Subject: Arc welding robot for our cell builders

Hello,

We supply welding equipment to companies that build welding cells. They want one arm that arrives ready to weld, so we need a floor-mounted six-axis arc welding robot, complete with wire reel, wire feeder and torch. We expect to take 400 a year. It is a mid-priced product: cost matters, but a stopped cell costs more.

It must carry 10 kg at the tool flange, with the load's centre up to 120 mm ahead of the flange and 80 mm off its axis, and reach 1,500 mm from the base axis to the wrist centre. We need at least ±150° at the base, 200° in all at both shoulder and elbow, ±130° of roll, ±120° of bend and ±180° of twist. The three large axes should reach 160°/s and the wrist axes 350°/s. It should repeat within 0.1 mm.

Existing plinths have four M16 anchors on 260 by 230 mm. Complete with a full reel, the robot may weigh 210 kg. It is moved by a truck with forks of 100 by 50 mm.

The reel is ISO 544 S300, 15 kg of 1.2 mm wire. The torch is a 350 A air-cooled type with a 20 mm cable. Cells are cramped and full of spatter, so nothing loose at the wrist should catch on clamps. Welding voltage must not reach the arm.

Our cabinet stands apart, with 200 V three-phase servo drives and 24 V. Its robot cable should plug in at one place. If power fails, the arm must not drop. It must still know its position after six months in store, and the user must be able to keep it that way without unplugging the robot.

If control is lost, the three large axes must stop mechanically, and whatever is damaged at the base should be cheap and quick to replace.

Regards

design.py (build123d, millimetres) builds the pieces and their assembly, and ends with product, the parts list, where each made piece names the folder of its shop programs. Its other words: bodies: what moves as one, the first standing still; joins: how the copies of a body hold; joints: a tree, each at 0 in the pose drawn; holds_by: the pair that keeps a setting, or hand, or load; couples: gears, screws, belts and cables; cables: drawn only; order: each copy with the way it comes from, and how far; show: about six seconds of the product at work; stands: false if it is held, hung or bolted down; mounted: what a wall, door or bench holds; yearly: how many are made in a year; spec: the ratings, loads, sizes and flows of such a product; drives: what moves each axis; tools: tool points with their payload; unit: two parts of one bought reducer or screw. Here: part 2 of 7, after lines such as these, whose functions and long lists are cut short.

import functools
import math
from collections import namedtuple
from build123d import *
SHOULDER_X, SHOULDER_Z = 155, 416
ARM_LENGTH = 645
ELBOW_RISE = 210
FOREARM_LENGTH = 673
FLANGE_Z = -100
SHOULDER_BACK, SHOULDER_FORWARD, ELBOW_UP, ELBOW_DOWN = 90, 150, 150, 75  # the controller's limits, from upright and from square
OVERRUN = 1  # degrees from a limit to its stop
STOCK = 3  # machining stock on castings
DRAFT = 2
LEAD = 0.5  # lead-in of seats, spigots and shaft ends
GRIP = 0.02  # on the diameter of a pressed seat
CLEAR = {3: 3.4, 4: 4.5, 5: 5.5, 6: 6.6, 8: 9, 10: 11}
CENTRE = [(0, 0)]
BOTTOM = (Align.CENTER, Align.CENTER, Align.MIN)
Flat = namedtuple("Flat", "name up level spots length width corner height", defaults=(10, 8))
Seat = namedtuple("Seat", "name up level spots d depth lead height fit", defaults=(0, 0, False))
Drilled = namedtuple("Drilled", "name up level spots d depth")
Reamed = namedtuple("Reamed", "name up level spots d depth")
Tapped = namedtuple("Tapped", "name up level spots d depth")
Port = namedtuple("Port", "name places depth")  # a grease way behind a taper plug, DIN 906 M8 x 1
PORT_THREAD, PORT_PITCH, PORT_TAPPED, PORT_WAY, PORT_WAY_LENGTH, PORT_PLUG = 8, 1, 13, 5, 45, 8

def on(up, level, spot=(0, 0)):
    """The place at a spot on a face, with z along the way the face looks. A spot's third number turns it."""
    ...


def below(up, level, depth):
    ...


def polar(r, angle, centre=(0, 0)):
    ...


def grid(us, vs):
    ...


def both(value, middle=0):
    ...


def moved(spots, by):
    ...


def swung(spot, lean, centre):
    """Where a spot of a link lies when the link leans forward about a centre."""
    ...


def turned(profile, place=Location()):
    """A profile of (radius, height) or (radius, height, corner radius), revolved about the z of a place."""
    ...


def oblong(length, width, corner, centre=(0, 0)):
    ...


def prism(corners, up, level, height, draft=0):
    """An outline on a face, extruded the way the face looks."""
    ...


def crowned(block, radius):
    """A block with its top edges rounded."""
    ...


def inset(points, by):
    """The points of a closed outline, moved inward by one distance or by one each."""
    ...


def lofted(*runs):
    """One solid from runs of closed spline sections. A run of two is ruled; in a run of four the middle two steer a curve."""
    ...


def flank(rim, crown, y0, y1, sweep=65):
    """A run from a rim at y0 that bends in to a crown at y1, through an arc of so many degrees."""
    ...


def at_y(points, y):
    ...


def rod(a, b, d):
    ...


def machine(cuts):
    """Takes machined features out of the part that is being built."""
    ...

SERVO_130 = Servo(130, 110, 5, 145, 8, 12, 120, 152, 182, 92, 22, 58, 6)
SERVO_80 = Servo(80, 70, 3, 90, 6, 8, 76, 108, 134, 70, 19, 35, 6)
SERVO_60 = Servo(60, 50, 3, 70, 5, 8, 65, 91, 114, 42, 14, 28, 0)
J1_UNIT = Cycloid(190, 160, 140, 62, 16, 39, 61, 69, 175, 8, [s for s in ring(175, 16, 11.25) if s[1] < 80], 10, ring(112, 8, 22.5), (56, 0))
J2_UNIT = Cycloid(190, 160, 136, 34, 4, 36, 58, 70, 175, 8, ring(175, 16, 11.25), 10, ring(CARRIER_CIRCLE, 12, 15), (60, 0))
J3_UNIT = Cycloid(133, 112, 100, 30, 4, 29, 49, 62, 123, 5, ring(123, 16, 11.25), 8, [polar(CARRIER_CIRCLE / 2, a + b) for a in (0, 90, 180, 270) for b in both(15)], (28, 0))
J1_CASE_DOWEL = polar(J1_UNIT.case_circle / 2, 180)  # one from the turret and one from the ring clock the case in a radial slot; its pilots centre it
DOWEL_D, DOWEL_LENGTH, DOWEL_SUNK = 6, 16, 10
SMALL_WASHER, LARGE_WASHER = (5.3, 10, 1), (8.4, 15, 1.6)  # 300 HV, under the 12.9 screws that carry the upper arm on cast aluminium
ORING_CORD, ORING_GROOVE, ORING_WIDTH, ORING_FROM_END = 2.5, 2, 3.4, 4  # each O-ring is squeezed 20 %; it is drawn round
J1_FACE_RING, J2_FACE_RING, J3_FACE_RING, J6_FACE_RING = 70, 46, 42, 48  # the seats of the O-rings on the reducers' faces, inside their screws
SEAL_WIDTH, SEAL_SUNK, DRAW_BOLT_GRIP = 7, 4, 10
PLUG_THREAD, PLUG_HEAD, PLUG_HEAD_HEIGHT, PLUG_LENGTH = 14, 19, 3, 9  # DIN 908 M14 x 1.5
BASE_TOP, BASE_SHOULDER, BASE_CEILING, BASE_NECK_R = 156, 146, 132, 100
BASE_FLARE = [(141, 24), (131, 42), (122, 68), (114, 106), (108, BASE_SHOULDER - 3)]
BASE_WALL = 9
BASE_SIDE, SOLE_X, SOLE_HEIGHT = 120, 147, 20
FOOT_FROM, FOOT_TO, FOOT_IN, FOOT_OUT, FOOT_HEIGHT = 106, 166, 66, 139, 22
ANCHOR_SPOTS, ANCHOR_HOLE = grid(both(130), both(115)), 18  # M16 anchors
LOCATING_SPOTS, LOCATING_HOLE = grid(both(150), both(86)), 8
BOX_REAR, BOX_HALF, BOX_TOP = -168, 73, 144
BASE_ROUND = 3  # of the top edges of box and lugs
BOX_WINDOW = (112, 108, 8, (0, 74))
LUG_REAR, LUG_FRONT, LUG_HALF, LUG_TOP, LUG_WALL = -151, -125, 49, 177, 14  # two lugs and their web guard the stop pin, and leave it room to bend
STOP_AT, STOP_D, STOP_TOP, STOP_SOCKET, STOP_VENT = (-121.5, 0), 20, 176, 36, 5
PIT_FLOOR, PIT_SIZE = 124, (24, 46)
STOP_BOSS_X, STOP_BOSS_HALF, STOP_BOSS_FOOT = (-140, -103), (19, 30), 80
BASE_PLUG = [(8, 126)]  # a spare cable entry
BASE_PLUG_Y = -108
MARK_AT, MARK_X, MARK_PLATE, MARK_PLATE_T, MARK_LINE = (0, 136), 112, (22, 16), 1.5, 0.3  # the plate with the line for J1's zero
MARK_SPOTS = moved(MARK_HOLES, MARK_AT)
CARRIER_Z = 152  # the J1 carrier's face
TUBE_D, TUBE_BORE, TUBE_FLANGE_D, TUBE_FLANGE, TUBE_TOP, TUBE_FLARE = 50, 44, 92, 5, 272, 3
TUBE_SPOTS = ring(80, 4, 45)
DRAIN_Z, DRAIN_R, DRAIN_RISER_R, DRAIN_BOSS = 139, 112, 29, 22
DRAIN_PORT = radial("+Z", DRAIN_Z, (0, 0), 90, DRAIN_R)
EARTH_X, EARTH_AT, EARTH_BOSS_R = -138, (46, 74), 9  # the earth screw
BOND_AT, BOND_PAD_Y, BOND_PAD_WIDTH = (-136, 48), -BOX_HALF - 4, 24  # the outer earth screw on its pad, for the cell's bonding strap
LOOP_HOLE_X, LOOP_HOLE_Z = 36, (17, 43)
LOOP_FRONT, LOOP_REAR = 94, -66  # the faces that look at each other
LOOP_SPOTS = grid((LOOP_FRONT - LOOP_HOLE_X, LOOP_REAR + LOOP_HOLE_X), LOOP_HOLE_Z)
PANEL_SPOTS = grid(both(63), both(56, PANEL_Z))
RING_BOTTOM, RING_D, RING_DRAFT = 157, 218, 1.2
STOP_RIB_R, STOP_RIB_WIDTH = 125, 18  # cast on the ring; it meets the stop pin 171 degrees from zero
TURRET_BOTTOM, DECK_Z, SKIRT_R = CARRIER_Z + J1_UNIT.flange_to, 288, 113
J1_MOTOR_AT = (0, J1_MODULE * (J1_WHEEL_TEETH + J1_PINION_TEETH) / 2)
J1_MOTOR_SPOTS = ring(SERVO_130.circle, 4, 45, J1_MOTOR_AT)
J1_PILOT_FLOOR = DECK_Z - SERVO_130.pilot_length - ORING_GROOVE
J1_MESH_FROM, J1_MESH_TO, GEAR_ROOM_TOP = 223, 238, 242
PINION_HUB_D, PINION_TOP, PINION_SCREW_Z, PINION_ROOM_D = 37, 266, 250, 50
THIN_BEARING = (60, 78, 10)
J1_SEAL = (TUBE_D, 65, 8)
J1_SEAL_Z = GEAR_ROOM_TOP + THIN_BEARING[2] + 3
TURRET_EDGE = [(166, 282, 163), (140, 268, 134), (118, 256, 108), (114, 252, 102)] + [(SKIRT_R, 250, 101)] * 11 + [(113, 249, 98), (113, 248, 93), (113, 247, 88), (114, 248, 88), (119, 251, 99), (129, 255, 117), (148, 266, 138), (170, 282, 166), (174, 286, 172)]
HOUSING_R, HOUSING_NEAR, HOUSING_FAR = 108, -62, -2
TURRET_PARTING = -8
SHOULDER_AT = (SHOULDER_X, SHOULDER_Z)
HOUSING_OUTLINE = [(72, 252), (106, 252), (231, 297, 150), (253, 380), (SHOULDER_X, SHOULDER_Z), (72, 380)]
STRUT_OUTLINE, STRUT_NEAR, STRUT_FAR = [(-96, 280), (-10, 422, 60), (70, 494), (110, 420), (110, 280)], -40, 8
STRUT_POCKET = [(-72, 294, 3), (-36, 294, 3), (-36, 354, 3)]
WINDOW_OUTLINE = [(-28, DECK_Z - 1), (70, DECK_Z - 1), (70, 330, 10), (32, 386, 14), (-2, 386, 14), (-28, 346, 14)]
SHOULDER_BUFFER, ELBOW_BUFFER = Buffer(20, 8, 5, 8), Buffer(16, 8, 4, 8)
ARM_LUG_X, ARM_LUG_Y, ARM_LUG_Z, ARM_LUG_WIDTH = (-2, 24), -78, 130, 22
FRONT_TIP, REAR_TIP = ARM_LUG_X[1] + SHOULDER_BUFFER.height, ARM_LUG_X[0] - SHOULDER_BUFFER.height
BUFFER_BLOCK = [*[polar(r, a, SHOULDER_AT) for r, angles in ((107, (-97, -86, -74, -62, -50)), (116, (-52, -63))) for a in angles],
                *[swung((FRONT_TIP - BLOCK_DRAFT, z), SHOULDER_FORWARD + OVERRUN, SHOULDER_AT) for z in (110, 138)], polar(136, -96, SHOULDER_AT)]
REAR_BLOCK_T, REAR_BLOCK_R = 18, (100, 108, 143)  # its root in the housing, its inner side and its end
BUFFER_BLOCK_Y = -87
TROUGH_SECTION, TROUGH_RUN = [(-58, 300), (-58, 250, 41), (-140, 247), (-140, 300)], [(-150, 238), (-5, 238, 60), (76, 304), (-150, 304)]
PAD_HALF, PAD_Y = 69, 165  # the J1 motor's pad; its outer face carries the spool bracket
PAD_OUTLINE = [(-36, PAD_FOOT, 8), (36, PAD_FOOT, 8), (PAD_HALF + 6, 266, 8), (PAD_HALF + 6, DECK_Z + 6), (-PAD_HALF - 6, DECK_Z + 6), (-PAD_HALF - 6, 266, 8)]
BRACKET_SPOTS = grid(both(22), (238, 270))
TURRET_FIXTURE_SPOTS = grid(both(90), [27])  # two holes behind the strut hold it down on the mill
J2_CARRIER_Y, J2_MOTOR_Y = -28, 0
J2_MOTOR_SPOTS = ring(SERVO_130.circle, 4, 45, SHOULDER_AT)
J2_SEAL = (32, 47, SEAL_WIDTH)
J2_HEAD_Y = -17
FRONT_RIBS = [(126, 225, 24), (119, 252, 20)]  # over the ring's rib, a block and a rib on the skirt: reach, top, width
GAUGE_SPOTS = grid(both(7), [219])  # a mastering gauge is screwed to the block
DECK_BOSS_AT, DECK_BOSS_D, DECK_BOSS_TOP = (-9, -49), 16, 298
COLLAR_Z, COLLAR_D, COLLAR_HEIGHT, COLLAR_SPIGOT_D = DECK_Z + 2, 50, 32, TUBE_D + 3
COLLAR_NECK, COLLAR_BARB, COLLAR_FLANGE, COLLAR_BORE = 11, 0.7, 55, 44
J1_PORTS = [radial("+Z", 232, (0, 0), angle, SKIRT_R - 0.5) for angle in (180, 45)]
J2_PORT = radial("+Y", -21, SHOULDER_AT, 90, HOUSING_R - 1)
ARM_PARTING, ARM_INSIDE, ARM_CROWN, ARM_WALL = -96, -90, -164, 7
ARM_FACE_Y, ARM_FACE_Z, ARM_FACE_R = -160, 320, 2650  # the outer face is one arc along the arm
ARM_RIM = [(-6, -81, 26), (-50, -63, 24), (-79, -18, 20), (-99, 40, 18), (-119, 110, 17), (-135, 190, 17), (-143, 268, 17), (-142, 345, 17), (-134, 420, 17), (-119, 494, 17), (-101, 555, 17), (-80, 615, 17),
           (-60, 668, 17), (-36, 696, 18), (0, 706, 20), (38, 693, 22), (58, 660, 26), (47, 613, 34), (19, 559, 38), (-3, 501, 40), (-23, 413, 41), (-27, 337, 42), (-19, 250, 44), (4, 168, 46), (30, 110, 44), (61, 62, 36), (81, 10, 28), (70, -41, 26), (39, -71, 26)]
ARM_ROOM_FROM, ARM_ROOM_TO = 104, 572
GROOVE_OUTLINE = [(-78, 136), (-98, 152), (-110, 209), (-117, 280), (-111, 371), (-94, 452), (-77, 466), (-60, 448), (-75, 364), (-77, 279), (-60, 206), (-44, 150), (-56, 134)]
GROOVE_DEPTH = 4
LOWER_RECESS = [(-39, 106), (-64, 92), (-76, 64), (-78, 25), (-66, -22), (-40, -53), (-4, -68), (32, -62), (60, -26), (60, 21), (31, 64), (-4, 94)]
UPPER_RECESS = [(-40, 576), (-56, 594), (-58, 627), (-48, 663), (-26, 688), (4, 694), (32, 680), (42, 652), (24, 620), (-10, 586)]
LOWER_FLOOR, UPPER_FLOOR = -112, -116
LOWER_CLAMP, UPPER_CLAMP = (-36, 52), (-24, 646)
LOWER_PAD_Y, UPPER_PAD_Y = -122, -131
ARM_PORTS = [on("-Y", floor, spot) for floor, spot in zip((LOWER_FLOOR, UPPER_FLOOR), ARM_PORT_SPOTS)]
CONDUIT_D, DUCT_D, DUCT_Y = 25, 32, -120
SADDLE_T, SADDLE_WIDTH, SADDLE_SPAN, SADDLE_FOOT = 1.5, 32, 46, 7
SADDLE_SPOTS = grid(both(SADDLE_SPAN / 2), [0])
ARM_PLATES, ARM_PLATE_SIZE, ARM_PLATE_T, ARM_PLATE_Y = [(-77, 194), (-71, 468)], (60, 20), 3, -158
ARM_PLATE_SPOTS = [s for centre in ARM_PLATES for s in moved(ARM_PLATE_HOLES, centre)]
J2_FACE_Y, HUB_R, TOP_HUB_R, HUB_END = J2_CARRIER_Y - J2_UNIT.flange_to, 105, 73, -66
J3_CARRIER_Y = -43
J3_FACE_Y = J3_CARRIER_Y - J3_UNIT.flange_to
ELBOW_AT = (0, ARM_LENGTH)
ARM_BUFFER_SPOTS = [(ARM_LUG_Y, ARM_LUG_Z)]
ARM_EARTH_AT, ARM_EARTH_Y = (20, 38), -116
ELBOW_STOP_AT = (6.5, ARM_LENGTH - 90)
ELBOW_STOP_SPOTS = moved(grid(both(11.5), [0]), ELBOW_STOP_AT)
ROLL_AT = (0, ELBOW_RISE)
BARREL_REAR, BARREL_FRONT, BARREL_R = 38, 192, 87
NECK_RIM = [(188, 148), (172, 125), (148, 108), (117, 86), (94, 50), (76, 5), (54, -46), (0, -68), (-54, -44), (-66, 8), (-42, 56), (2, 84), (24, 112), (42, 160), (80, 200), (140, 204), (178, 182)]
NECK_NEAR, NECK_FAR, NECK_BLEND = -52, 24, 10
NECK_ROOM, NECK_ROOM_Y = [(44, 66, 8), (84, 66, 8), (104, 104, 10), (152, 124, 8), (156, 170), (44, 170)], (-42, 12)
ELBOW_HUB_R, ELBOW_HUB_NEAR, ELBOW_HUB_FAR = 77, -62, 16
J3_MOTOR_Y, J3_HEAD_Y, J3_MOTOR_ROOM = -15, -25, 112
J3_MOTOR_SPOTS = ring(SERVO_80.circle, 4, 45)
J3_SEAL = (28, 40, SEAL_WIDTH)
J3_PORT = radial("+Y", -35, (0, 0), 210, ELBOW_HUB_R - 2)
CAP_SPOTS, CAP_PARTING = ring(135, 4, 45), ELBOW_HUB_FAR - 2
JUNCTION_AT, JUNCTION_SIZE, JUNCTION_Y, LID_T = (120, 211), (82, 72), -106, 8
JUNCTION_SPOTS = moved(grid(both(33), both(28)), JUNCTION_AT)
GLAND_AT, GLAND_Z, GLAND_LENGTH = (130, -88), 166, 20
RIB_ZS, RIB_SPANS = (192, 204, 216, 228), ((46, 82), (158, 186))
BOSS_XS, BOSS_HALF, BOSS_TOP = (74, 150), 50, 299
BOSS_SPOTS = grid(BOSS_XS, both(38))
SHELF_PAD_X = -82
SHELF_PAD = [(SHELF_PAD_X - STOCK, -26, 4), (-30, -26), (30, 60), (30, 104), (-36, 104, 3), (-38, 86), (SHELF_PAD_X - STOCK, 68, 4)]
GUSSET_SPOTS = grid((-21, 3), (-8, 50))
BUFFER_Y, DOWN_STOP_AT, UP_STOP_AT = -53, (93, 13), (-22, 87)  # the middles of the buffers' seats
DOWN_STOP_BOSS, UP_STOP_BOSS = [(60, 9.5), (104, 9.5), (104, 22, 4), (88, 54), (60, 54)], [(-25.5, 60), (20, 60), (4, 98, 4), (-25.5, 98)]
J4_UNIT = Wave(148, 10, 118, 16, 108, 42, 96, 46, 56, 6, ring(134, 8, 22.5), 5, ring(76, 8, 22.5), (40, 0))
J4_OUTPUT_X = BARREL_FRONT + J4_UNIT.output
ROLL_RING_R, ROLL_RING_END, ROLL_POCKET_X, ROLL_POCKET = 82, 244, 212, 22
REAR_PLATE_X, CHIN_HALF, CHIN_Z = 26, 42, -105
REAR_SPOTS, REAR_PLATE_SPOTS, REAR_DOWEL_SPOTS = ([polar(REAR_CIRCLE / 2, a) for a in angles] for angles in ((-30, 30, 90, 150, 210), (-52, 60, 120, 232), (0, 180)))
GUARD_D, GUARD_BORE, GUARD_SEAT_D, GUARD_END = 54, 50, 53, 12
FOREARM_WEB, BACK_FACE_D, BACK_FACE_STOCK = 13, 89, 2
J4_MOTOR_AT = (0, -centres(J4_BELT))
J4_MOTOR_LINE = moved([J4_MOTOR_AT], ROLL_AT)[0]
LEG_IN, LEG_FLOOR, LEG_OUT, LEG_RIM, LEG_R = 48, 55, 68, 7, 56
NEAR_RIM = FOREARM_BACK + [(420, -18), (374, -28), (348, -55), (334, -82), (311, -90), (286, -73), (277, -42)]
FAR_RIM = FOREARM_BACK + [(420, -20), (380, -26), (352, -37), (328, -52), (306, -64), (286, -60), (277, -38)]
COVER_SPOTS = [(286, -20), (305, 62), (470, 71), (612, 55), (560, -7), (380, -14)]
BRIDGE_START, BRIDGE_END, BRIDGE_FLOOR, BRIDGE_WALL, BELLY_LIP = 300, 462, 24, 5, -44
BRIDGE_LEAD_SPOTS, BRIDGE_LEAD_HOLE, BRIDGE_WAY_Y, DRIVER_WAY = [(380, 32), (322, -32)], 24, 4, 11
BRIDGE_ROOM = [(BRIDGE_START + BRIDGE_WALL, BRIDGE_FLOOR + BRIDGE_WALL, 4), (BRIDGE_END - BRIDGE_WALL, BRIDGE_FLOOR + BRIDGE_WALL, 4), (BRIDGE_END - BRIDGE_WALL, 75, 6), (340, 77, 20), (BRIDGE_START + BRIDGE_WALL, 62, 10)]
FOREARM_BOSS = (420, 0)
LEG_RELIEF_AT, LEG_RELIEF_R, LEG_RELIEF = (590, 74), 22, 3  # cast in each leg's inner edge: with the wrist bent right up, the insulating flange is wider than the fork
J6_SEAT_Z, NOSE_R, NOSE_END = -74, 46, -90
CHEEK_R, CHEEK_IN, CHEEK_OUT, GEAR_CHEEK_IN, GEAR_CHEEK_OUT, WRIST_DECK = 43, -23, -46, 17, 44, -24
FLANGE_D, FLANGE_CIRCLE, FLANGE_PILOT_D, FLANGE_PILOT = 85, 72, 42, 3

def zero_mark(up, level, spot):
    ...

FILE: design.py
ZERO_MARKS = {
    "Turret ring": [zero_mark("+X", STOP_RIB_R, (0, RING_BOTTOM + 5))],
    "Turret": [zero_mark("+X", SHOULDER_X + HOUSING_R - 2, (HOUSING_NEAR + 7, SHOULDER_Z))],
    "Lower arm": [zero_mark("+X", HUB_R - 1, (HUB_END - 5, 0)), zero_mark("-X", 0.5 - TOP_HUB_R, (HUB_END - 5, ARM_LENGTH))],
    "Elbow housing": [zero_mark("-X", 2.5 - ELBOW_HUB_R, (ELBOW_HUB_NEAR + 9, 0))],
    "Roll ring": [zero_mark("+Y", ROLL_RING_R, (0, ROLL_RING_END - 17))],
    "Forearm": [zero_mark("+Z", LEG_OUT - 0.5, (ROLL_RING_END + 9, 0)), zero_mark("+X", FOREARM_LENGTH + LEG_R, (-LEG_IN - 5, 0))],
    "Wrist body": [zero_mark("+X", CHEEK_R, (CHEEK_OUT + 6, 0)), zero_mark("+X", NOSE_R, (0, NOSE_END + 5))],
    "Tool flange": [zero_mark("+X", FLANGE_D / 2, (0, FLANGE_Z + 5))],
}


# ======== Castings: the body as cast, its core, and what is machined ========
@functools.cache
def base_body():
    with BuildPart() as body:
        with BuildSketch(Plane.XZ):
            with BuildLine():
                Spline(BASE_FLARE)
                Polyline(BASE_FLARE[-1], (BASE_FLARE[-1][0] - 3, BASE_SHOULDER), (BASE_NECK_R, BASE_SHOULDER), (BASE_NECK_R - 1, BASE_TOP + STOCK), (0, BASE_TOP + STOCK), (0, 10), (BASE_FLARE[0][0] + 1, 10), BASE_FLARE[0])
            make_face()
        revolve(axis=Axis.Z)
        add(prism(oblong(400, 2 * BASE_SIDE, 5), "+Z", -STOCK, 170, 1.2), mode=Mode.INTERSECT)
        add(prism(oblong(2 * SOLE_X, 2 * BASE_SIDE + 5, 10), "+Z", -STOCK, SOLE_HEIGHT + STOCK, DRAFT))
        for x, y in grid((-1, 1), (-1, 1)):
            foot = oblong(FOOT_TO - FOOT_FROM, FOOT_OUT - FOOT_IN, 16, (x * (FOOT_TO + FOOT_FROM) / 2, y * (FOOT_OUT + FOOT_IN) / 2))
            add(prism(foot, "+Z", -STOCK, FOOT_HEIGHT + STOCK + 2, DRAFT))
        box_rear = BOX_REAR - STOCK - 2.5
        add(crowned(prism([(box_rear, -BOX_HALF - 3, 8), (-40, -BOX_HALF - 3, 8), (-40, BOX_HALF + 3, 8), (box_rear, BOX_HALF + 3, 8)], "+Z", -STOCK, BOX_TOP + STOCK, 1.2), BASE_ROUND))
        for x in (LOOP_FRONT - LOOP_HOLE_X + 8, LOOP_REAR + LOOP_HOLE_X - 8):  # pads for the forklift loops
            add(prism(oblong(44, 2 * (BASE_SIDE + STOCK + 1), 5, (x, 0)), "+Z", -STOCK, LOOP_HOLE_Z[1] + 16, 1.5))
        add(prism(oblong(BOND_PAD_WIDTH, 20, 3, (BOND_AT[0], BOND_PAD_Y - STOCK + 10)), "+Z", FOOT_HEIGHT - 2, BOND_AT[1] + 14 - FOOT_HEIGHT, 1.2))
        lug = [(LUG_REAR + LUG_WALL, LUG_HALF - LUG_WALL, 5), (LUG_FRONT, LUG_HALF - LUG_WALL, 5), (LUG_FRONT, LUG_HALF, 5), (LUG_REAR, LUG_HALF, 5)]
        add(crowned(prism(lug + [(x, -y, r) for x, y, r in lug[::-1]], "+Z", BOX_TOP - 2, LUG_TOP - BOX_TOP + 2, DRAFT), BASE_ROUND))
        add(prism(oblong(20, MARK_PLATE[0] + 5, 2, (MARK_X + STOCK - 10, 0)), "+Z", 100, BASE_SHOULDER - 101, 1.2))  # for the zero plate
        add(crowned(prism(oblong(DRAIN_BOSS, DRAIN_BOSS, 4, (0, DRAIN_R + 1 - DRAIN_BOSS / 2)), "+Z", 100, DRAIN_Z + DRAIN_BOSS / 2 - 100, 1.2), BASE_ROUND))  # for the drain plug
    return body.part


@functools.cache
def base_core():
    inside = [(min(r, BASE_SIDE) - BASE_WALL - 1, z) for r, z in BASE_FLARE[2:4]]
    with BuildPart() as core:
        add(turned([(0, -25), (inside[0][0], -25), *inside, (BASE_FLARE[-1][0] - BASE_WALL + 2, BASE_CEILING - STOCK, 8), (0, BASE_CEILING - STOCK)]))
        add(prism(oblong(*BOX_WINDOW), "+X", BOX_REAR - 8, 110))
        add(rod((0, 0, 100), (0, 0, BASE_TOP + 8), TUBE_D - 2 * STOCK))
        add(prism(oblong(4 * EARTH_BOSS_R, 2 * EARTH_BOSS_R, EARTH_BOSS_R - 0.5, (EARTH_AT[0] + EARTH_BOSS_R, EARTH_AT[1])), "+X", EARTH_X - STOCK, 22), mode=Mode.SUBTRACT)
        boss = [(STOP_BOSS_HALF[0], STOP_BOSS_FOOT, 6), (STOP_BOSS_HALF[1], PIT_FLOOR - 10, 6), (STOP_BOSS_HALF[1], BASE_CEILING)]
        add(prism(boss + [(-y, *rest) for y, *rest in boss[::-1]], "+X", STOP_BOSS_X[0], STOP_BOSS_X[1] - STOP_BOSS_X[0]), mode=Mode.SUBTRACT)
    return core.part


BASE_CUTS = [
    Drilled("locating holes", "+Z", FOOT_HEIGHT + STOCK, LOCATING_SPOTS, LOCATING_HOLE, FOOT_HEIGHT + 8),
    Seat("anchor seats", "+Z", FOOT_HEIGHT, ANCHOR_SPOTS, 34, 0, height=STOCK),
    Seat("top", "+Z", BASE_TOP, CENTRE, 2 * BASE_NECK_R + 4, 0, height=STOCK + 1),
    Seat("carrier seat", "+Z", BASE_TOP, CENTRE, J1_UNIT.carrier_d, BASE_TOP - CARRIER_Z, LEAD),
    Seat("O-ring seat", "+Z", CARRIER_Z, CENTRE, J1_FACE_RING, ORING_GROOVE),
    Seat("tube seat", "+Z", CARRIER_Z - ORING_GROOVE, CENTRE, TUBE_D, CARRIER_Z - BASE_CEILING + STOCK - 1, LEAD, fit=True),
    Flat("stop pit", "+Z", PIT_FLOOR, [STOP_AT], *PIT_SIZE, 11, BASE_SHOULDER - PIT_FLOOR),
    Flat("zero plate face", "+Z", MARK_AT[1] - MARK_PLATE[1] / 2 - 1, [(MARK_X + 12, 0)], 24, 50, 10, MARK_PLATE[1] + 4),
    Drilled("anchor holes", "+Z", FOOT_HEIGHT, ANCHOR_SPOTS, ANCHOR_HOLE, FOOT_HEIGHT + 4),
    Drilled("carrier holes", "+Z", CARRIER_Z, J1_UNIT.carrier_spots, CLEAR[10], CARRIER_Z - BASE_CEILING + 4),
    Tapped("tube threads", "+Z", CARRIER_Z, TUBE_SPOTS, 5, CARRIER_Z - BASE_CEILING + 5),
    Reamed("dowel hole", "+Z", CARRIER_Z, [J1_UNIT.dowel], DOWEL_D - GRIP, DOWEL_SUNK),
    Reamed("stop socket", "+Z", PIT_FLOOR, [STOP_AT], STOP_D, STOP_SOCKET),
    Drilled("stop vent", "+Z", PIT_FLOOR - STOP_SOCKET, [STOP_AT], STOP_VENT, PIT_FLOOR - STOP_SOCKET - STOP_BOSS_FOOT + 1),
    Drilled("grease riser", "+Z", CARRIER_Z - ORING_GROOVE, [(0, DRAIN_RISER_R)], PORT_WAY, CARRIER_Z - ORING_GROOVE - DRAIN_Z),
    Port("grease port", [DRAIN_PORT], DRAIN_R - DRAIN_RISER_R),
    Tapped("zero plate threads", "+X", MARK_X, MARK_SPOTS, 3, 7),
    Seat("locating pockets", "-Z", 0, LOCATING_SPOTS, 13, 5),
    Flat("sole", "-Z", 0, CENTRE, 400, 340),
    Seat("ceiling", "-Z", BASE_CEILING, CENTRE, 134, 0, height=STOCK + 1),
    Seat("tube O-ring seat", "-Z", BASE_CEILING, CENTRE, TUBE_D + 2 * ORING_GROOVE, ORING_WIDTH),
    Flat("panel face", "-X", BOX_REAR, [(0, 75)], 2 * BOX_HALF + 130, 190, height=10),
    Tapped("panel threads", "-X", BOX_REAR, PANEL_SPOTS, 5, 10),
    Seat("earth face", "-X", EARTH_X, [EARTH_AT], 2 * EARTH_BOSS_R + 1, 0, height=STOCK + 1),
    Tapped("earth thread", "-X", EARTH_X, [EARTH_AT], 5, 10),
    Flat("near loop pads", "-Y", -BASE_SIDE, [(14, 40)], 178, 120),
    Tapped("near loop threads", "-Y", -BASE_SIDE, LOOP_SPOTS, 10, 19),
    Seat("plug seat", "-Y", BASE_PLUG_Y, BASE_PLUG, PLUG_HEAD + 2, 0, height=8),
    Tapped("plug thread", "-Y", BASE_PLUG_Y, BASE_PLUG, PLUG_THREAD, 12),
    Seat("bonding face", "-Y", BOND_PAD_Y, [BOND_AT], 14, 0, height=STOCK + 1),
    Tapped("bonding thread", "-Y", BOND_PAD_Y, [BOND_AT], 5, 10),
    Flat("far loop pads", "+Y", BASE_SIDE, [(14, 40)], 178, 120),
    Tapped("far loop threads", "+Y", BASE_SIDE, LOOP_SPOTS, 10, 19),
]


def make_base():
    with BuildPart() as base:
        add(base_body())
        add(base_core(), mode=Mode.SUBTRACT)
        machine(BASE_CUTS)
    return base.part


@functools.cache
def turret_body():
    angles = [360 * k / len(TURRET_EDGE) - 2 for k in range(len(TURRET_EDGE))]
    foot, waist = ([(*polar(SKIRT_R, a), z) for a in angles] for z in (TURRET_BOTTOM - 2 * STOCK, 244))
    crease = [(*polar(r, a), z) for (r, z, _), a in zip(TURRET_EDGE, angles)]
    deck = [(*polar(r, a), DECK_Z + 4) for (_, _, r), a in zip(TURRET_EDGE, angles)]
    near, far = TURRET_PARTING - HOUSING_NEAR, HOUSING_FAR + 2 * STOCK - TURRET_PARTING
    with BuildPart() as body:
        add(lofted([foot, waist], [waist, crease], [crease, deck]))
        slope = [(-130, DECK_Z - 2), (TURRET_PARTING, DECK_Z + 1), (130, DECK_Z - 2), (130, TURRET_BOTTOM - 2), (TURRET_PARTING, TURRET_BOTTOM - 5), (-130, TURRET_BOTTOM - 2)]
        add(prism(slope, "+X", -150, 400), mode=Mode.INTERSECT)  # draft on deck and foot
        add(prism(TROUGH_SECTION, "+X", -160, 260) & prism(TROUGH_RUN, "+Y", -145, 95, DRAFT), mode=Mode.SUBTRACT)
        add(turned([(0, -near), (HOUSING_R - 2, -near, 3), (HOUSING_R, 0), (HOUSING_R - 0.5, far - STOCK - 1, 3), (90, far - STOCK), (88, far), (0, far)], on("+Y", TURRET_PARTING, SHOULDER_AT)))
        add(prism(HOUSING_OUTLINE, "-Y", TURRET_PARTING, near - 1, DRAFT))
        add(prism(HOUSING_OUTLINE, "+Y", TURRET_PARTING, 5, DRAFT))
        add(prism(STRUT_OUTLINE, "-Y", TURRET_PARTING, TURRET_PARTING - STRUT_NEAR, DRAFT))
        add(prism(STRUT_OUTLINE[:3] + [(84, 420), (84, 280)], "+Y", TURRET_PARTING, STRUT_FAR - TURRET_PARTING, DRAFT))
        add(prism(BUFFER_BLOCK, "-Y", TURRET_PARTING, TURRET_PARTING - BUFFER_BLOCK_Y, 1.2))
        for r, end in zip(REAR_BLOCK_R, (HOUSING_NEAR + 2, BUFFER_BLOCK_Y)):
            block = [(REAR_TIP, r), (REAR_TIP, REAR_BLOCK_R[2]), (REAR_TIP - REAR_BLOCK_T, REAR_BLOCK_R[2]), (REAR_TIP - REAR_BLOCK_T, r)]
            add(prism([swung(p, -SHOULDER_BACK - OVERRUN, SHOULDER_AT) for p in block], "-Y", STRUT_NEAR + 2, STRUT_NEAR + 2 - end, 1.2))
        add(prism(PAD_OUTLINE, "+Y", STRUT_FAR - 2, PAD_Y + STOCK - STRUT_FAR + 2, 1.2))
        for reach, top, width in FRONT_RIBS:
            rib = oblong(reach - SKIRT_R + 8, top - TURRET_BOTTOM + STOCK, 2, ((reach + SKIRT_R - 8) / 2, (top + TURRET_BOTTOM - STOCK) / 2))
            add([prism(rib, "+Y", TURRET_PARTING, width / 2 - TURRET_PARTING, DRAFT), prism(rib, "-Y", TURRET_PARTING, width / 2 + TURRET_PARTING, DRAFT)])
        add(turned([(0, DECK_Z - 4), (DECK_BOSS_D / 2, DECK_Z - 4), (DECK_BOSS_D / 2, DECK_BOSS_TOP - 0.5, 2), (0, DECK_BOSS_TOP)], Pos(*DECK_BOSS_AT)))
        add(prism(STRUT_POCKET, "+Y", STRUT_NEAR - 1, 11, 5), mode=Mode.SUBTRACT)
        add(turned([(0, 0), (J2_UNIT.body_d / 2 - 6, 0, 5), (J2_UNIT.body_d / 2 - 4, 40), (0, 40)], on("-Y", J2_CARRIER_Y - 4 - STOCK, SHOULDER_AT)), mode=Mode.SUBTRACT)
    return body.part


@functools.cache
def turret_core():
    room_r, bore_r = J1_UNIT.body_d / 2 - 2 * STOCK, TUBE_D / 2 - 2
    with BuildPart() as core:
        add(turned([(0, TURRET_BOTTOM - 8), (room_r, TURRET_BOTTOM - 8), (room_r, GEAR_ROOM_TOP - STOCK, 4), (bore_r, GEAR_ROOM_TOP - STOCK, 3), (bore_r, DECK_Z + 8), (0, DECK_Z + 8)]))
        add(prism([(u, max(v, DECK_Z + 2), *r) for u, v, *r in WINDOW_OUTLINE], "+Y", STRUT_NEAR - 1, COLLAR_SPIGOT_D / 2 + 4 - STRUT_NEAR))
    return core.part

TURRET_CUTS = [
    Flat("foot", "-Z", TURRET_BOTTOM, CENTRE, 260, 260, 100),
    Seat("J1 pilot", "-Z", TURRET_BOTTOM, CENTRE, J1_UNIT.body_d, GEAR_ROOM_TOP - TURRET_BOTTOM, LEAD),
    Seat("centre bearing seat", "-Z", GEAR_ROOM_TOP, CENTRE, THIN_BEARING[1] - GRIP, THIN_BEARING[2], LEAD, fit=True),
    Seat("J1 seal seat", "-Z", GEAR_ROOM_TOP + THIN_BEARING[2], CENTRE, J1_SEAL[1], 3 + J1_SEAL[2], LEAD, fit=True),
    Seat("tube way", "-Z", J1_SEAL_Z + J1_SEAL[2], CENTRE, COLLAR_SPIGOT_D + 3, COLLAR_Z - COLLAR_NECK - J1_SEAL_Z - J1_SEAL[2]),
    Seat("collar seat", "-Z", COLLAR_Z - COLLAR_NECK, CENTRE, COLLAR_SPIGOT_D, COLLAR_NECK + 1, fit=True),
    Tapped("gauge threads", "+X", FRONT_RIBS[0][0], GAUGE_SPOTS, 4, 8),
    Port("J1 grease ports", J1_PORTS, SKIRT_R - J1_UNIT.body_d / 2 + 1),
    Tapped("J1 case threads", "-Z", TURRET_BOTTOM, J1_UNIT.case_spots, 8, 17),
    Reamed("case dowel hole", "-Z", TURRET_BOTTOM, [J1_CASE_DOWEL], DOWEL_D - GRIP, DOWEL_SUNK),
    Drilled("fixture holes", "-Z", TURRET_BOTTOM, TURRET_FIXTURE_SPOTS, 8.5, DECK_Z + 2 - TURRET_BOTTOM),
    Flat("J1 motor face", "+Z", DECK_Z, [(0, J1_MOTOR_AT[1] + 12)], 2 * PAD_HALF + 24, 158),
    Seat("J1 motor pilot", "+Z", DECK_Z, [J1_MOTOR_AT], SERVO_130.pilot, DECK_Z - J1_PILOT_FLOOR, LEAD),
    Seat("pinion room", "+Z", J1_PILOT_FLOOR, [J1_MOTOR_AT], PINION_ROOM_D, J1_PILOT_FLOOR - J1_MESH_FROM + 2),
    Tapped("J1 motor threads", "+Z", DECK_Z, J1_MOTOR_SPOTS, 8, 16),
    Port("J2 grease port", [J2_PORT], HOUSING_R - J2_SEAL[0] / 2 - 1),
    Seat("housing face", "-Y", HOUSING_NEAR, [SHOULDER_AT], J2_UNIT.flange_d + 6, 8),
    Seat("J2 room", "-Y", HOUSING_NEAR + 8, [SHOULDER_AT], J2_UNIT.body_d + 4, J2_CARRIER_Y - HOUSING_NEAR - 11),
    Seat("J2 carrier seat", "-Y", J2_CARRIER_Y - 3, [SHOULDER_AT], J2_UNIT.carrier_d, 3, LEAD),
    Seat("O-ring seat", "-Y", J2_CARRIER_Y, [SHOULDER_AT], J2_FACE_RING, ORING_GROOVE),
    Reamed("dowel hole", "-Y", J2_CARRIER_Y, moved([J2_UNIT.dowel], SHOULDER_AT), DOWEL_D - GRIP, DOWEL_SUNK),
    Seat("J2 motor face", "+Y", J2_MOTOR_Y, [SHOULDER_AT], 182, 0, height=20),
    Seat("J2 motor pilot", "+Y", J2_MOTOR_Y, [SHOULDER_AT], SERVO_130.pilot, SERVO_130.pilot_length + 1, LEAD),
    Seat("J2 seal seat", "+Y", J2_MOTOR_Y - SERVO_130.pilot_length - 1, [SHOULDER_AT], J2_SEAL[1], SEAL_SUNK - 1 + SEAL_WIDTH, LEAD, fit=True),
    Seat("input gear way", "+Y", J2_MOTOR_Y - SERVO_130.pilot_length - SEAL_SUNK - SEAL_WIDTH, [SHOULDER_AT], J2_SEAL[0] + 4, 15),
    Seat("J2 screw pockets", "+Y", J2_MOTOR_Y - SERVO_130.pilot_length - 1, moved(J2_UNIT.carrier_spots, SHOULDER_AT), 18, J2_MOTOR_Y - SERVO_130.pilot_length - 1 - J2_HEAD_Y),
    Drilled("J2 carrier holes", "+Y", J2_HEAD_Y, moved(J2_UNIT.carrier_spots, SHOULDER_AT), CLEAR[10], J2_HEAD_Y - J2_CARRIER_Y + 2),
    Tapped("J2 motor threads", "+Y", J2_MOTOR_Y, J2_MOTOR_SPOTS, 8, 16),
    Flat("bracket face", "+Y", PAD_Y, [(0, 255)], 170, 104),
    Tapped("bracket threads", "+Y", PAD_Y, BRACKET_SPOTS, 8, 16),
]


def make_turret():
    with BuildPart() as turret:
        add(turret_body())
        add(turret_core(), mode=Mode.SUBTRACT)
        machine(TURRET_CUTS + ZERO_MARKS["Turret"])
    return turret.part


def outside_arm(depth):
    """All that lies beyond the lower arm's arched outer face, sunk by a depth."""
    return Solid.make_box(400, 120, 900, Plane((-250, -220, -130))) - Solid.make_cylinder(ARM_FACE_R - depth, 500, Plane((-300, ARM_FACE_Y + ARM_FACE_R, ARM_FACE_Z), x_dir=(0, 1, 0), z_dir=(1, 0, 0)))


@functools.cache
def arm_body():
    rim = [p[:2] for p in ARM_RIM]
    with BuildPart() as body:
        add(lofted(flank(rim, inset(rim, 6), ARM_PARTING, ARM_INSIDE, 80)[::-1], flank(rim, inset(rim, [p[2] for p in ARM_RIM]), ARM_PARTING, ARM_CROWN)))
        add(outside_arm(0), mode=Mode.SUBTRACT)
        add(lofted([at_y(inset(GROOVE_OUTLINE, 6), ARM_FACE_Y + 14), at_y(GROOVE_OUTLINE, ARM_FACE_Y - 1)]) & outside_arm(GROOVE_DEPTH), mode=Mode.SUBTRACT)
        end = HUB_END + STOCK - ARM_PARTING
        add(turned([(0, -27), (70, -27), (95, -17, 4), (97, -3), (HUB_R - 0.2, -3, 1.5), (HUB_R, 0), (HUB_R - 1, end), (0, end)], on("+Y", ARM_PARTING)))
        add(turned([(0, -18), (56, -18), (TOP_HUB_R - 1, -10, 4), (TOP_HUB_R, 0), (TOP_HUB_R - 0.7, end), (0, end)], on("+Y", ARM_PARTING, ELBOW_AT)))
        lug = oblong(ARM_LUG_X[1] - ARM_LUG_X[0] + 5, ARM_LUG_WIDTH + 2, 4, (sum(ARM_LUG_X) / 2, ARM_LUG_Z))
        stop_pad = oblong(48, 36, 4, (ELBOW_STOP_AT[0], ELBOW_STOP_AT[1] + 6))
        for outline, height in ((lug, HUB_END - 1 - ARM_PARTING), (stop_pad, end)):
            add([prism(outline, "+Y", ARM_PARTING, height, DRAFT), prism(outline, "-Y", ARM_PARTING, 6, 20)])
        for centre in ARM_PLATES:
            add(prism(oblong(ARM_PLATE_SIZE[0] + 2, ARM_PLATE_SIZE[1] + 2, 4, centre), "-Y", ARM_PLATE_Y + 12, 12 + STOCK, 4))
        for unit, face_y, centre in ((J2_UNIT, J2_FACE_Y, (0, 0)), (J3_UNIT, J3_FACE_Y, ELBOW_AT)):
            inner, outer = unit.body_d / 2 - STOCK, unit.flange_d / 2 - STOCK
            add(turned([(0, ARM_PARTING + 1), (inner - 1, ARM_PARTING + 1, 3), (inner, face_y + STOCK), (outer - 1, face_y + STOCK, 3), (outer, HUB_END + 8), (0, HUB_END + 8)], on("+Y", 0, centre)), mode=Mode.SUBTRACT)
    return body.part


@functools.cache
def arm_core():
    rim = inset([p[:2] for p in ARM_RIM], ARM_WALL)
    with BuildPart() as core:
        add(lofted(flank(rim, inset(rim, [p[2] * 0.75 for p in ARM_RIM]), ARM_INSIDE - ARM_WALL, ARM_FACE_Y + 8)))
        add(outside_arm(ARM_WALL + GROOVE_DEPTH), mode=Mode.SUBTRACT)
        add(prism([(-200, ARM_ROOM_FROM - 24), (80, ARM_ROOM_FROM + 28), (80, ARM_ROOM_TO - 10), (-200, ARM_ROOM_TO + 4)], "+Y", -170, 100), mode=Mode.INTERSECT)
        for outline, floor, clamp, inner in ((LOWER_RECESS, LOWER_FLOOR, LOWER_CLAMP, (-56, 135)), (UPPER_RECESS, UPPER_FLOOR, UPPER_CLAMP, (-46, 545))):
            bowl = flank(outline, inset(outline, 13), floor - 26, floor, 80)
            add(lofted([at_y(inset(outline, -1), ARM_CROWN), bowl[0]], bowl))
            add(rod((clamp[0] - 2, floor - DUCT_D / 2 - 0.5, clamp[1] + math.copysign(20, inner[1] - clamp[1])), (inner[0], DUCT_Y, inner[1]), DUCT_D))
        for clamp, floor, pad in ((LOWER_CLAMP, LOWER_FLOOR, LOWER_PAD_Y), (UPPER_CLAMP, UPPER_FLOOR, UPPER_PAD_Y)):
            add(prism(oblong(SADDLE_SPAN + 17, SADDLE_WIDTH + 1, 6, clamp), "-Y", floor + 6, floor + 8 - pad, DRAFT), mode=Mode.SUBTRACT)
        with Locations(on("-Y", LOWER_FLOOR + 2, ARM_EARTH_AT)):
            Cone(EARTH_BOSS_R, EARTH_BOSS_R - 0.5, LOWER_FLOOR + 4 - ARM_EARTH_Y, align=BOTTOM, mode=Mode.SUBTRACT)
    return core.part


ARM_CUTS = [
    Seat("hub end", "+Y", HUB_END, CENTRE, 2 * HUB_R + 4, 0, height=STOCK + 1),
    Seat("J2 flange room", "+Y", HUB_END, CENTRE, J2_UNIT.flange_d + 1, HUB_END - J2_FACE_Y, LEAD),
    Seat("J2 pilot", "+Y", J2_FACE_Y, CENTRE, J2_UNIT.body_d, 15, LEAD),
    Tapped("J2 case threads", "+Y", J2_FACE_Y, J2_UNIT.case_spots, 8, 17),
    Seat("top hub end", "+Y", HUB_END, [ELBOW_AT], 2 * TOP_HUB_R + 4, 0, height=STOCK + 1),
    Seat("J3 flange room", "+Y", HUB_END, [ELBOW_AT], J3_UNIT.flange_d + 1, HUB_END - J3_FACE_Y, LEAD),
    Seat("J3 pilot", "+Y", J3_FACE_Y, [ELBOW_AT], J3_UNIT.body_d, 15, LEAD),
    Tapped("J3 case threads", "+Y", J3_FACE_Y, moved(J3_UNIT.case_spots, ELBOW_AT), 5, 12),
    Flat("stop pad", "+Y", HUB_END, [ELBOW_STOP_AT], 72, 46),
    Tapped("stop threads", "+Y", HUB_END, ELBOW_STOP_SPOTS, 8, 16),
    Reamed("stop dowel hole", "+Y", HUB_END, [ELBOW_STOP_AT], DOWEL_D - GRIP, DOWEL_SUNK),
    Flat("buffer faces", "+Y", ARM_INSIDE + 1, [(ARM_LUG_X[0] - 8, ARM_LUG_Z), (ARM_LUG_X[1] + 8, ARM_LUG_Z)], 16, ARM_LUG_WIDTH + 14, 5, 25),
    *[Tapped("buffer threads", up, x, ARM_BUFFER_SPOTS, SHOULDER_BUFFER.thread, SHOULDER_BUFFER.stud + 1.5) for up, x in zip(("-X", "+X"), ARM_LUG_X)],
    Seat("earth face", "-Y", ARM_EARTH_Y, [ARM_EARTH_AT], 2 * EARTH_BOSS_R + 1, 0, height=STOCK),
    Tapped("earth thread", "-Y", ARM_EARTH_Y, [ARM_EARTH_AT], 5, 10),
    Port("grease ports", ARM_PORTS, 15),
    *[Drilled("fixture holes", up, y, ARM_PLATES, CLEAR[6], 24) for up, y in (("-Y", ARM_PLATE_Y - STOCK), ("+Y", ARM_INSIDE))],  # they hold it down on the mill
    Flat("plate seats", "-Y", ARM_PLATE_Y, ARM_PLATES, ARM_PLATE_SIZE[0] + 24, ARM_PLATE_SIZE[1] + 6),
    Tapped("plate threads", "-Y", ARM_PLATE_Y, ARM_PLATE_SPOTS, 4, 8),
    Flat("lower clamp seat", "-Y", LOWER_PAD_Y, [LOWER_CLAMP], SADDLE_SPAN + 2 * SADDLE_FOOT + 3, SADDLE_WIDTH + 4, 5, 45),
    Flat("upper clamp seat", "-Y", UPPER_PAD_Y, [UPPER_CLAMP], SADDLE_SPAN + 2 * SADDLE_FOOT + 3, SADDLE_WIDTH + 4, 5, 45),
    Tapped("lower clamp threads", "-Y", LOWER_PAD_Y, moved(SADDLE_SPOTS, LOWER_CLAMP), 4, 8),
    Tapped("upper clamp threads", "-Y", UPPER_PAD_Y, moved(SADDLE_SPOTS, UPPER_CLAMP), 4, 8),
]


def make_lower_arm():
    with BuildPart() as arm:
        add(arm_body())
        add(arm_core(), mode=Mode.SUBTRACT)
        machine(ARM_CUTS + ZERO_MARKS["Lower arm"])
    return arm.part


@functools.cache
def elbow_body():
    rear, front = BARREL_REAR - STOCK, BARREL_FRONT + STOCK
    with BuildPart() as body:
        ends = prism([(rear, -100), (rear - 2.5, 0), (rear, 100), (front, 100), (front + 2.5, 0), (front, -100)], "+Z", 100, 220)  # draft on the barrel's ends
        add(turned([(0, rear - 3), (BARREL_R, rear - 3), (BARREL_R + 0.5, 120, 400), (ROLL_RING_R + 0.3, front + 3), (0, front + 3)], on("+X", 0, ROLL_AT)) & ends)
        add(prism(oblong(JUNCTION_SIZE[0] + 6, JUNCTION_SIZE[1] + 6, 12, JUNCTION_AT), "-Y", -50, -50 - JUNCTION_Y + STOCK, 3))
        fillet(body.edges(Select.NEW), 4)
        add(lofted(flank(NECK_RIM, inset(NECK_RIM, 12), 0, NECK_FAR, 75)[::-1], flank(NECK_RIM, inset(NECK_RIM, 17), 0, NECK_NEAR, 85)))
        fillet([edge for edge in body.edges(Select.NEW) if edge.center().X > rear + 1], NECK_BLEND)
        add(turned([(0, ELBOW_HUB_NEAR), (ELBOW_HUB_R - 3, ELBOW_HUB_NEAR, 6), (ELBOW_HUB_R, 0), (ELBOW_HUB_R - 1, ELBOW_HUB_FAR + STOCK), (0, ELBOW_HUB_FAR + STOCK)], on("+Y", 0)))
        chin = [(rear - 1, ELBOW_RISE + CHIN_Z - 1, 3), (120, ELBOW_RISE + CHIN_Z + 1, 16), (146, 132, 16), (146, 190), (rear - 1, 190)]
        add(turned([(0, 100), (43, 100, 4), (43, 134, 10), (29, 161, 6), (0, 161)], on("+X", 0, J4_MOTOR_LINE)))  # round the J4 motor's brake and encoder
        pad_depths = {"-Y": 40, "+Y": 14}
        for up in ("-Y", "+Y"):
            add(prism(chin, up, 0, CHIN_HALF - 1, 1.5))
            add(prism(SHELF_PAD, up, 0, pad_depths[up], 1.5))
            for x in BOSS_XS:
                add(prism([(x - 14, 260), (x + 14, 260), (x + 12, BOSS_TOP + STOCK + 1, 2), (x - 12, BOSS_TOP + STOCK + 1, 2)], up, 0, BOSS_HALF, 1.5))
            add([prism(boss, up, 0, -ELBOW_HUB_NEAR - 0.5 if up == "-Y" else 6, 1.2) for boss in (DOWN_STOP_BOSS, UP_STOP_BOSS)])
        add(prism([(GLAND_AT[0] - 22, GLAND_Z - STOCK, 4), (GLAND_AT[0] + 22, GLAND_Z - STOCK, 4), (GLAND_AT[0] + 22, 185), (GLAND_AT[0] - 22, 185)], "-Y", -50, -50 - JUNCTION_Y, DRAFT))
        for z in RIB_ZS:
            for x0, x1 in RIB_SPANS:
                crest = math.sqrt((BARREL_R + 3 - 3 * (x0 > 120)) ** 2 - (z - ELBOW_RISE) ** 2)
                add(prism(oblong(x1 - x0, 8, 3.5, ((x0 + x1) / 2, z)), "-Y", -crest + 10, 10, 8))
        add(turned([(0, 0), (J3_UNIT.body_d / 2 - 4, 0, 4), (J3_UNIT.body_d / 2 - 2, 20), (0, 20)], on("-Y", J3_CARRIER_Y - 3 - STOCK)), mode=Mode.SUBTRACT)
    return body.part


@functools.cache
def elbow_core():
    rear, front, wall = BARREL_REAR - STOCK - 4, BARREL_FRONT + STOCK + 4, 7
    throat = J4_UNIT.body_d / 2 - STOCK
    with BuildPart() as core:
        add(turned([(0, rear), (73, rear), (73, BARREL_REAR + 18), (BARREL_R - wall, BARREL_REAR + 28, 6), (BARREL_R - wall - 2, BARREL_FRONT - 24, 8), (throat, BARREL_FRONT - 22, 3), (throat, front), (0, front)], on("+X", 0, ROLL_AT)))
        motor_floor = ELBOW_RISE + J4_MOTOR_AT[1] - SERVO_60.square / 2 - 3
        add(prism([(rear, motor_floor), (116, motor_floor, 3), (116, 170), (rear, 170)], "+Y", -34, 68))
        cap_r, brake_end, motor_end = SERVO_60.cap / 2 + 3, BARREL_REAR + SERVO_60.brake + 3, BARREL_REAR + SERVO_60.length + 3
        add(turned([(0, 106), (37, 106), (37, brake_end, 3), (cap_r, brake_end + 8, 2), (cap_r, motor_end, 3), (0, motor_end)], on("+X", 0, J4_MOTOR_LINE)))
        add(prism(NECK_ROOM, "+Y", NECK_ROOM_Y[0], NECK_ROOM_Y[1] - NECK_ROOM_Y[0]))
        add(rod((66, 1, 80), (30, 1, 36), 20))  # the way of the J3 motor's lead
        add(turned([(0, J3_MOTOR_Y + STOCK), (J3_MOTOR_ROOM / 2 - STOCK, J3_MOTOR_Y + STOCK, 4), (J3_MOTOR_ROOM / 2 - STOCK, NECK_FAR + 2), (0, NECK_FAR + 2)], on("+Y", 0)))
        cross = [(a * u, b * v, 4) for a, b, order in ((1, 1, 1), (-1, 1, -1), (-1, -1, 1), (1, -1, -1)) for u, v in ((35, 19), (25, 19), (25, 30))[::order]]
        add(prism([(u + JUNCTION_AT[0], v + JUNCTION_AT[1], r) for u, v, r in cross], "-Y", -50, -50 - JUNCTION_Y + STOCK + 2))
    return core.part


ELBOW_CUTS = [
    Seat("cap face", "+Y", ELBOW_HUB_FAR, CENTRE, 2 * ELBOW_HUB_R + 4, 0, height=12),
    Seat("J3 motor room", "+Y", ELBOW_HUB_FAR, CENTRE, J3_MOTOR_ROOM, ELBOW_HUB_FAR - J3_MOTOR_Y, LEAD),
    Seat("J3 motor pilot", "+Y", J3_MOTOR_Y, CENTRE, SERVO_80.pilot, SERVO_80.pilot_length + 1, LEAD, fit=True),
    Seat("J3 seal seat", "+Y", J3_MOTOR_Y - SERVO_80.pilot_length - 1, CENTRE, J3_SEAL[1], SEAL_SUNK - 1 + SEAL_WIDTH, LEAD, fit=True),
    Seat("input gear way", "+Y", J3_MOTOR_Y - SERVO_80.pilot_length - SEAL_SUNK - SEAL_WIDTH, CENTRE, J3_SEAL[0] + 4, 17),
    Seat("J3 screw pockets", "+Y", J3_MOTOR_Y, J3_UNIT.carrier_spots, LARGE_WASHER[1] + 1, J3_MOTOR_Y - J3_HEAD_Y),
    Drilled("J3 carrier holes", "+Y", J3_HEAD_Y, J3_UNIT.carrier_spots, CLEAR[8], J3_HEAD_Y - J3_CARRIER_Y + 2),
    Tapped("J3 motor threads", "+Y", J3_MOTOR_Y, J3_MOTOR_SPOTS, 6, 14),
    Tapped("cap threads", "+Y", ELBOW_HUB_FAR, CAP_SPOTS, 4, 10),
    Seat("J3 room", "-Y", ELBOW_HUB_NEAR, CENTRE, J3_UNIT.body_d + 4, J3_CARRIER_Y - 3 - ELBOW_HUB_NEAR),
    Seat("J3 carrier seat", "-Y", J3_CARRIER_Y - 3, CENTRE, J3_UNIT.carrier_d, 3, LEAD),
    Seat("O-ring seat", "-Y", J3_CARRIER_Y, CENTRE, J3_FACE_RING, ORING_GROOVE),
    Reamed("dowel hole", "-Y", J3_CARRIER_Y, [J3_UNIT.dowel], DOWEL_D - GRIP, DOWEL_SUNK),
    Flat("lid face", "-Y", JUNCTION_Y, [JUNCTION_AT], JUNCTION_SIZE[0] + 20, JUNCTION_SIZE[1] + 20),
    Tapped("lid threads", "-Y", JUNCTION_Y, JUNCTION_SPOTS, 4, 10),
    Seat("front face", "+X", BARREL_FRONT, [ROLL_AT], 2 * BARREL_R, 0, height=10),
    Seat("J4 pilot", "+X", BARREL_FRONT, [ROLL_AT], J4_UNIT.body_d, 25, LEAD),
    Tapped("J4 case threads", "+X", BARREL_FRONT, moved(J4_UNIT.case_spots, ROLL_AT), 6, 26),
    Flat("rear face", "-X", BARREL_REAR, [(0, ELBOW_RISE + CHIN_Z + 104)], 2 * BARREL_R + 10, 209, height=22),
    Tapped("rear threads", "-X", BARREL_REAR, moved(REAR_PLATE_SPOTS, ROLL_AT), 5, 15),
    Reamed("rear dowel holes", "-X", BARREL_REAR, moved(REAR_DOWEL_SPOTS, ROLL_AT), DOWEL_D - GRIP, DOWEL_SUNK),
    Flat("gusset face", "-X", SHELF_PAD_X, [(-14, 22)], 84, 120),
    Tapped("gusset threads", "-X", SHELF_PAD_X, GUSSET_SPOTS, 8, 16),
    Flat("boss faces", "+Z", BOSS_TOP, [(x, 0) for x in BOSS_XS], 34, 2 * BOSS_HALF + 24),
    Tapped("boss threads", "+Z", BOSS_TOP, BOSS_SPOTS, 6, 12),
    Flat("gland face", "-Y", GLAND_AT[1] + 17, [(GLAND_AT[0], GLAND_Z - 12)], 66, 24, 10, 45),
    Tapped("gland thread", "-Z", GLAND_Z, [GLAND_AT], 25, 21),
    Flat("down buffer face", "-Y", BUFFER_Y + 10, [(DOWN_STOP_AT[0] + 2, DOWN_STOP_AT[1] - 8)], 32, 16, 5, 22),
    Flat("up buffer face", "-Y", BUFFER_Y + 10, [(UP_STOP_AT[0] - 8, UP_STOP_AT[1] + 2)], 16, 32, 5, 22),
    Tapped("buffer threads", "-Z", DOWN_STOP_AT[1], [(DOWN_STOP_AT[0], BUFFER_Y)], ELBOW_BUFFER.thread, ELBOW_BUFFER.stud + 2),
    Tapped("buffer threads", "-X", UP_STOP_AT[0], [(BUFFER_Y, UP_STOP_AT[1])], ELBOW_BUFFER.thread, ELBOW_BUFFER.stud + 2),
    Port("J3 grease port", [J3_PORT], ELBOW_HUB_R - J3_SEAL[0] / 2 - 2),
]


def make_elbow_housing():
    with BuildPart() as elbow:
        add(elbow_body())
        add(elbow_core(), mode=Mode.SUBTRACT)
        machine(ELBOW_CUTS + ZERO_MARKS["Elbow housing"])
    return elbow.part


@functools.cache
def forearm_body():
    side = LEG_OUT + STOCK - 1
    widest = inset(NEAR_RIM, -1.6)
    with BuildPart() as body:
        add(lofted([at_y(NEAR_RIM, -side), at_y(widest, 0)], [at_y(widest, 0), at_y(inset(FAR_RIM, -0.5), LEG_IN - 2)], [at_y(inset(FAR_RIM, -0.5), LEG_IN - 2), at_y(FAR_RIM, side)]))
        rear = J4_OUTPUT_X - 3 - STOCK
        add(turned([(0, rear - 1), (52, rear), (52, ROLL_RING_END + 2), (LEG_OUT - 0.5, ROLL_RING_END + 3, 3), (LEG_OUT - 0.5, 258, 4), (63, 263, 10), (65, 290), (0, 290)], on("+X", 0)))
        for up, rim in (("-Y", NEAR_RIM), ("+Y", FAR_RIM)):
            floor, mouth = below(up, 0, 2 - LEG_FLOOR - 4), below(up, 0, -side - 1)
            with BuildPart(mode=Mode.SUBTRACT):
                add(lofted([at_y(inset(rim, LEG_RIM + 1), floor), at_y(inset(rim, LEG_RIM), mouth)]))
                with Locations([on(up, below(up, floor, 1), s) for s in COVER_SPOTS]):
                    Cone(7.5, 6.5, 18, align=BOTTOM, mode=Mode.SUBTRACT)
        add(prism([(FOREARM_BOSS[0] - 14, 70), (FOREARM_BOSS[0] + 14, 70), (FOREARM_BOSS[0] + 11, 90, 3), (FOREARM_BOSS[0] - 11, 90, 3)], "-Y", 0, 12, DRAFT))
        add(prism([(FOREARM_BOSS[0] - 14, 70), (FOREARM_BOSS[0] + 14, 70), (FOREARM_BOSS[0] + 11, 90, 3), (FOREARM_BOSS[0] - 11, 90, 3)], "+Y", 0, 12, DRAFT))
    return body.part


@functools.cache
def forearm_core():
    head_x = J4_OUTPUT_X + FOREARM_WEB + BACK_FACE_STOCK
    with BuildPart() as core:
        fork = [(296, BRIDGE_FLOOR), (BRIDGE_END, BRIDGE_FLOOR), (BRIDGE_END, 100), (750, 100), (750, -70), (380, -70), (380, BELLY_LIP), (322, BELLY_LIP, 6), (296, BELLY_LIP + 1)]
        add(prism(fork, "+Y", -LEG_IN, 2 * LEG_IN))
        add(turned([(0, J4_OUTPUT_X - 10), (GUARD_SEAT_D / 2 - STOCK, J4_OUTPUT_X - 10), (GUARD_SEAT_D / 2 - STOCK, head_x), (45, head_x, 1.5), (45, BRIDGE_START), (0, BRIDGE_START)], on("+X", 0)))
        relief = [(0, -LEG_IN - LEG_RELIEF), *[(LEG_RELIEF_R, y, LEG_RELIEF + 1) for y in both(LEG_IN + LEG_RELIEF)], (0, LEG_IN + LEG_RELIEF)]
        add(turned(chamfered(relief), on("+Y", 0, LEG_RELIEF_AT)) & forearm_body())
        add(prism(BRIDGE_ROOM, "+Y", -LEG_IN + 1, 2 * LEG_IN - 2))
        add([rod((*s, BRIDGE_FLOOR - 2), (*s, BRIDGE_FLOOR + BRIDGE_WALL + 2), BRIDGE_LEAD_HOLE) for s in BRIDGE_LEAD_SPOTS])
        add(prism([(281, -110), (400, -110), (400, -52), (281, -52)], "+Y", -LEG_IN, 2 * LEG_IN) - rod((311, -60, -40), (309, 60, -8), 110))  # the belly rises to the far side
    return core.part
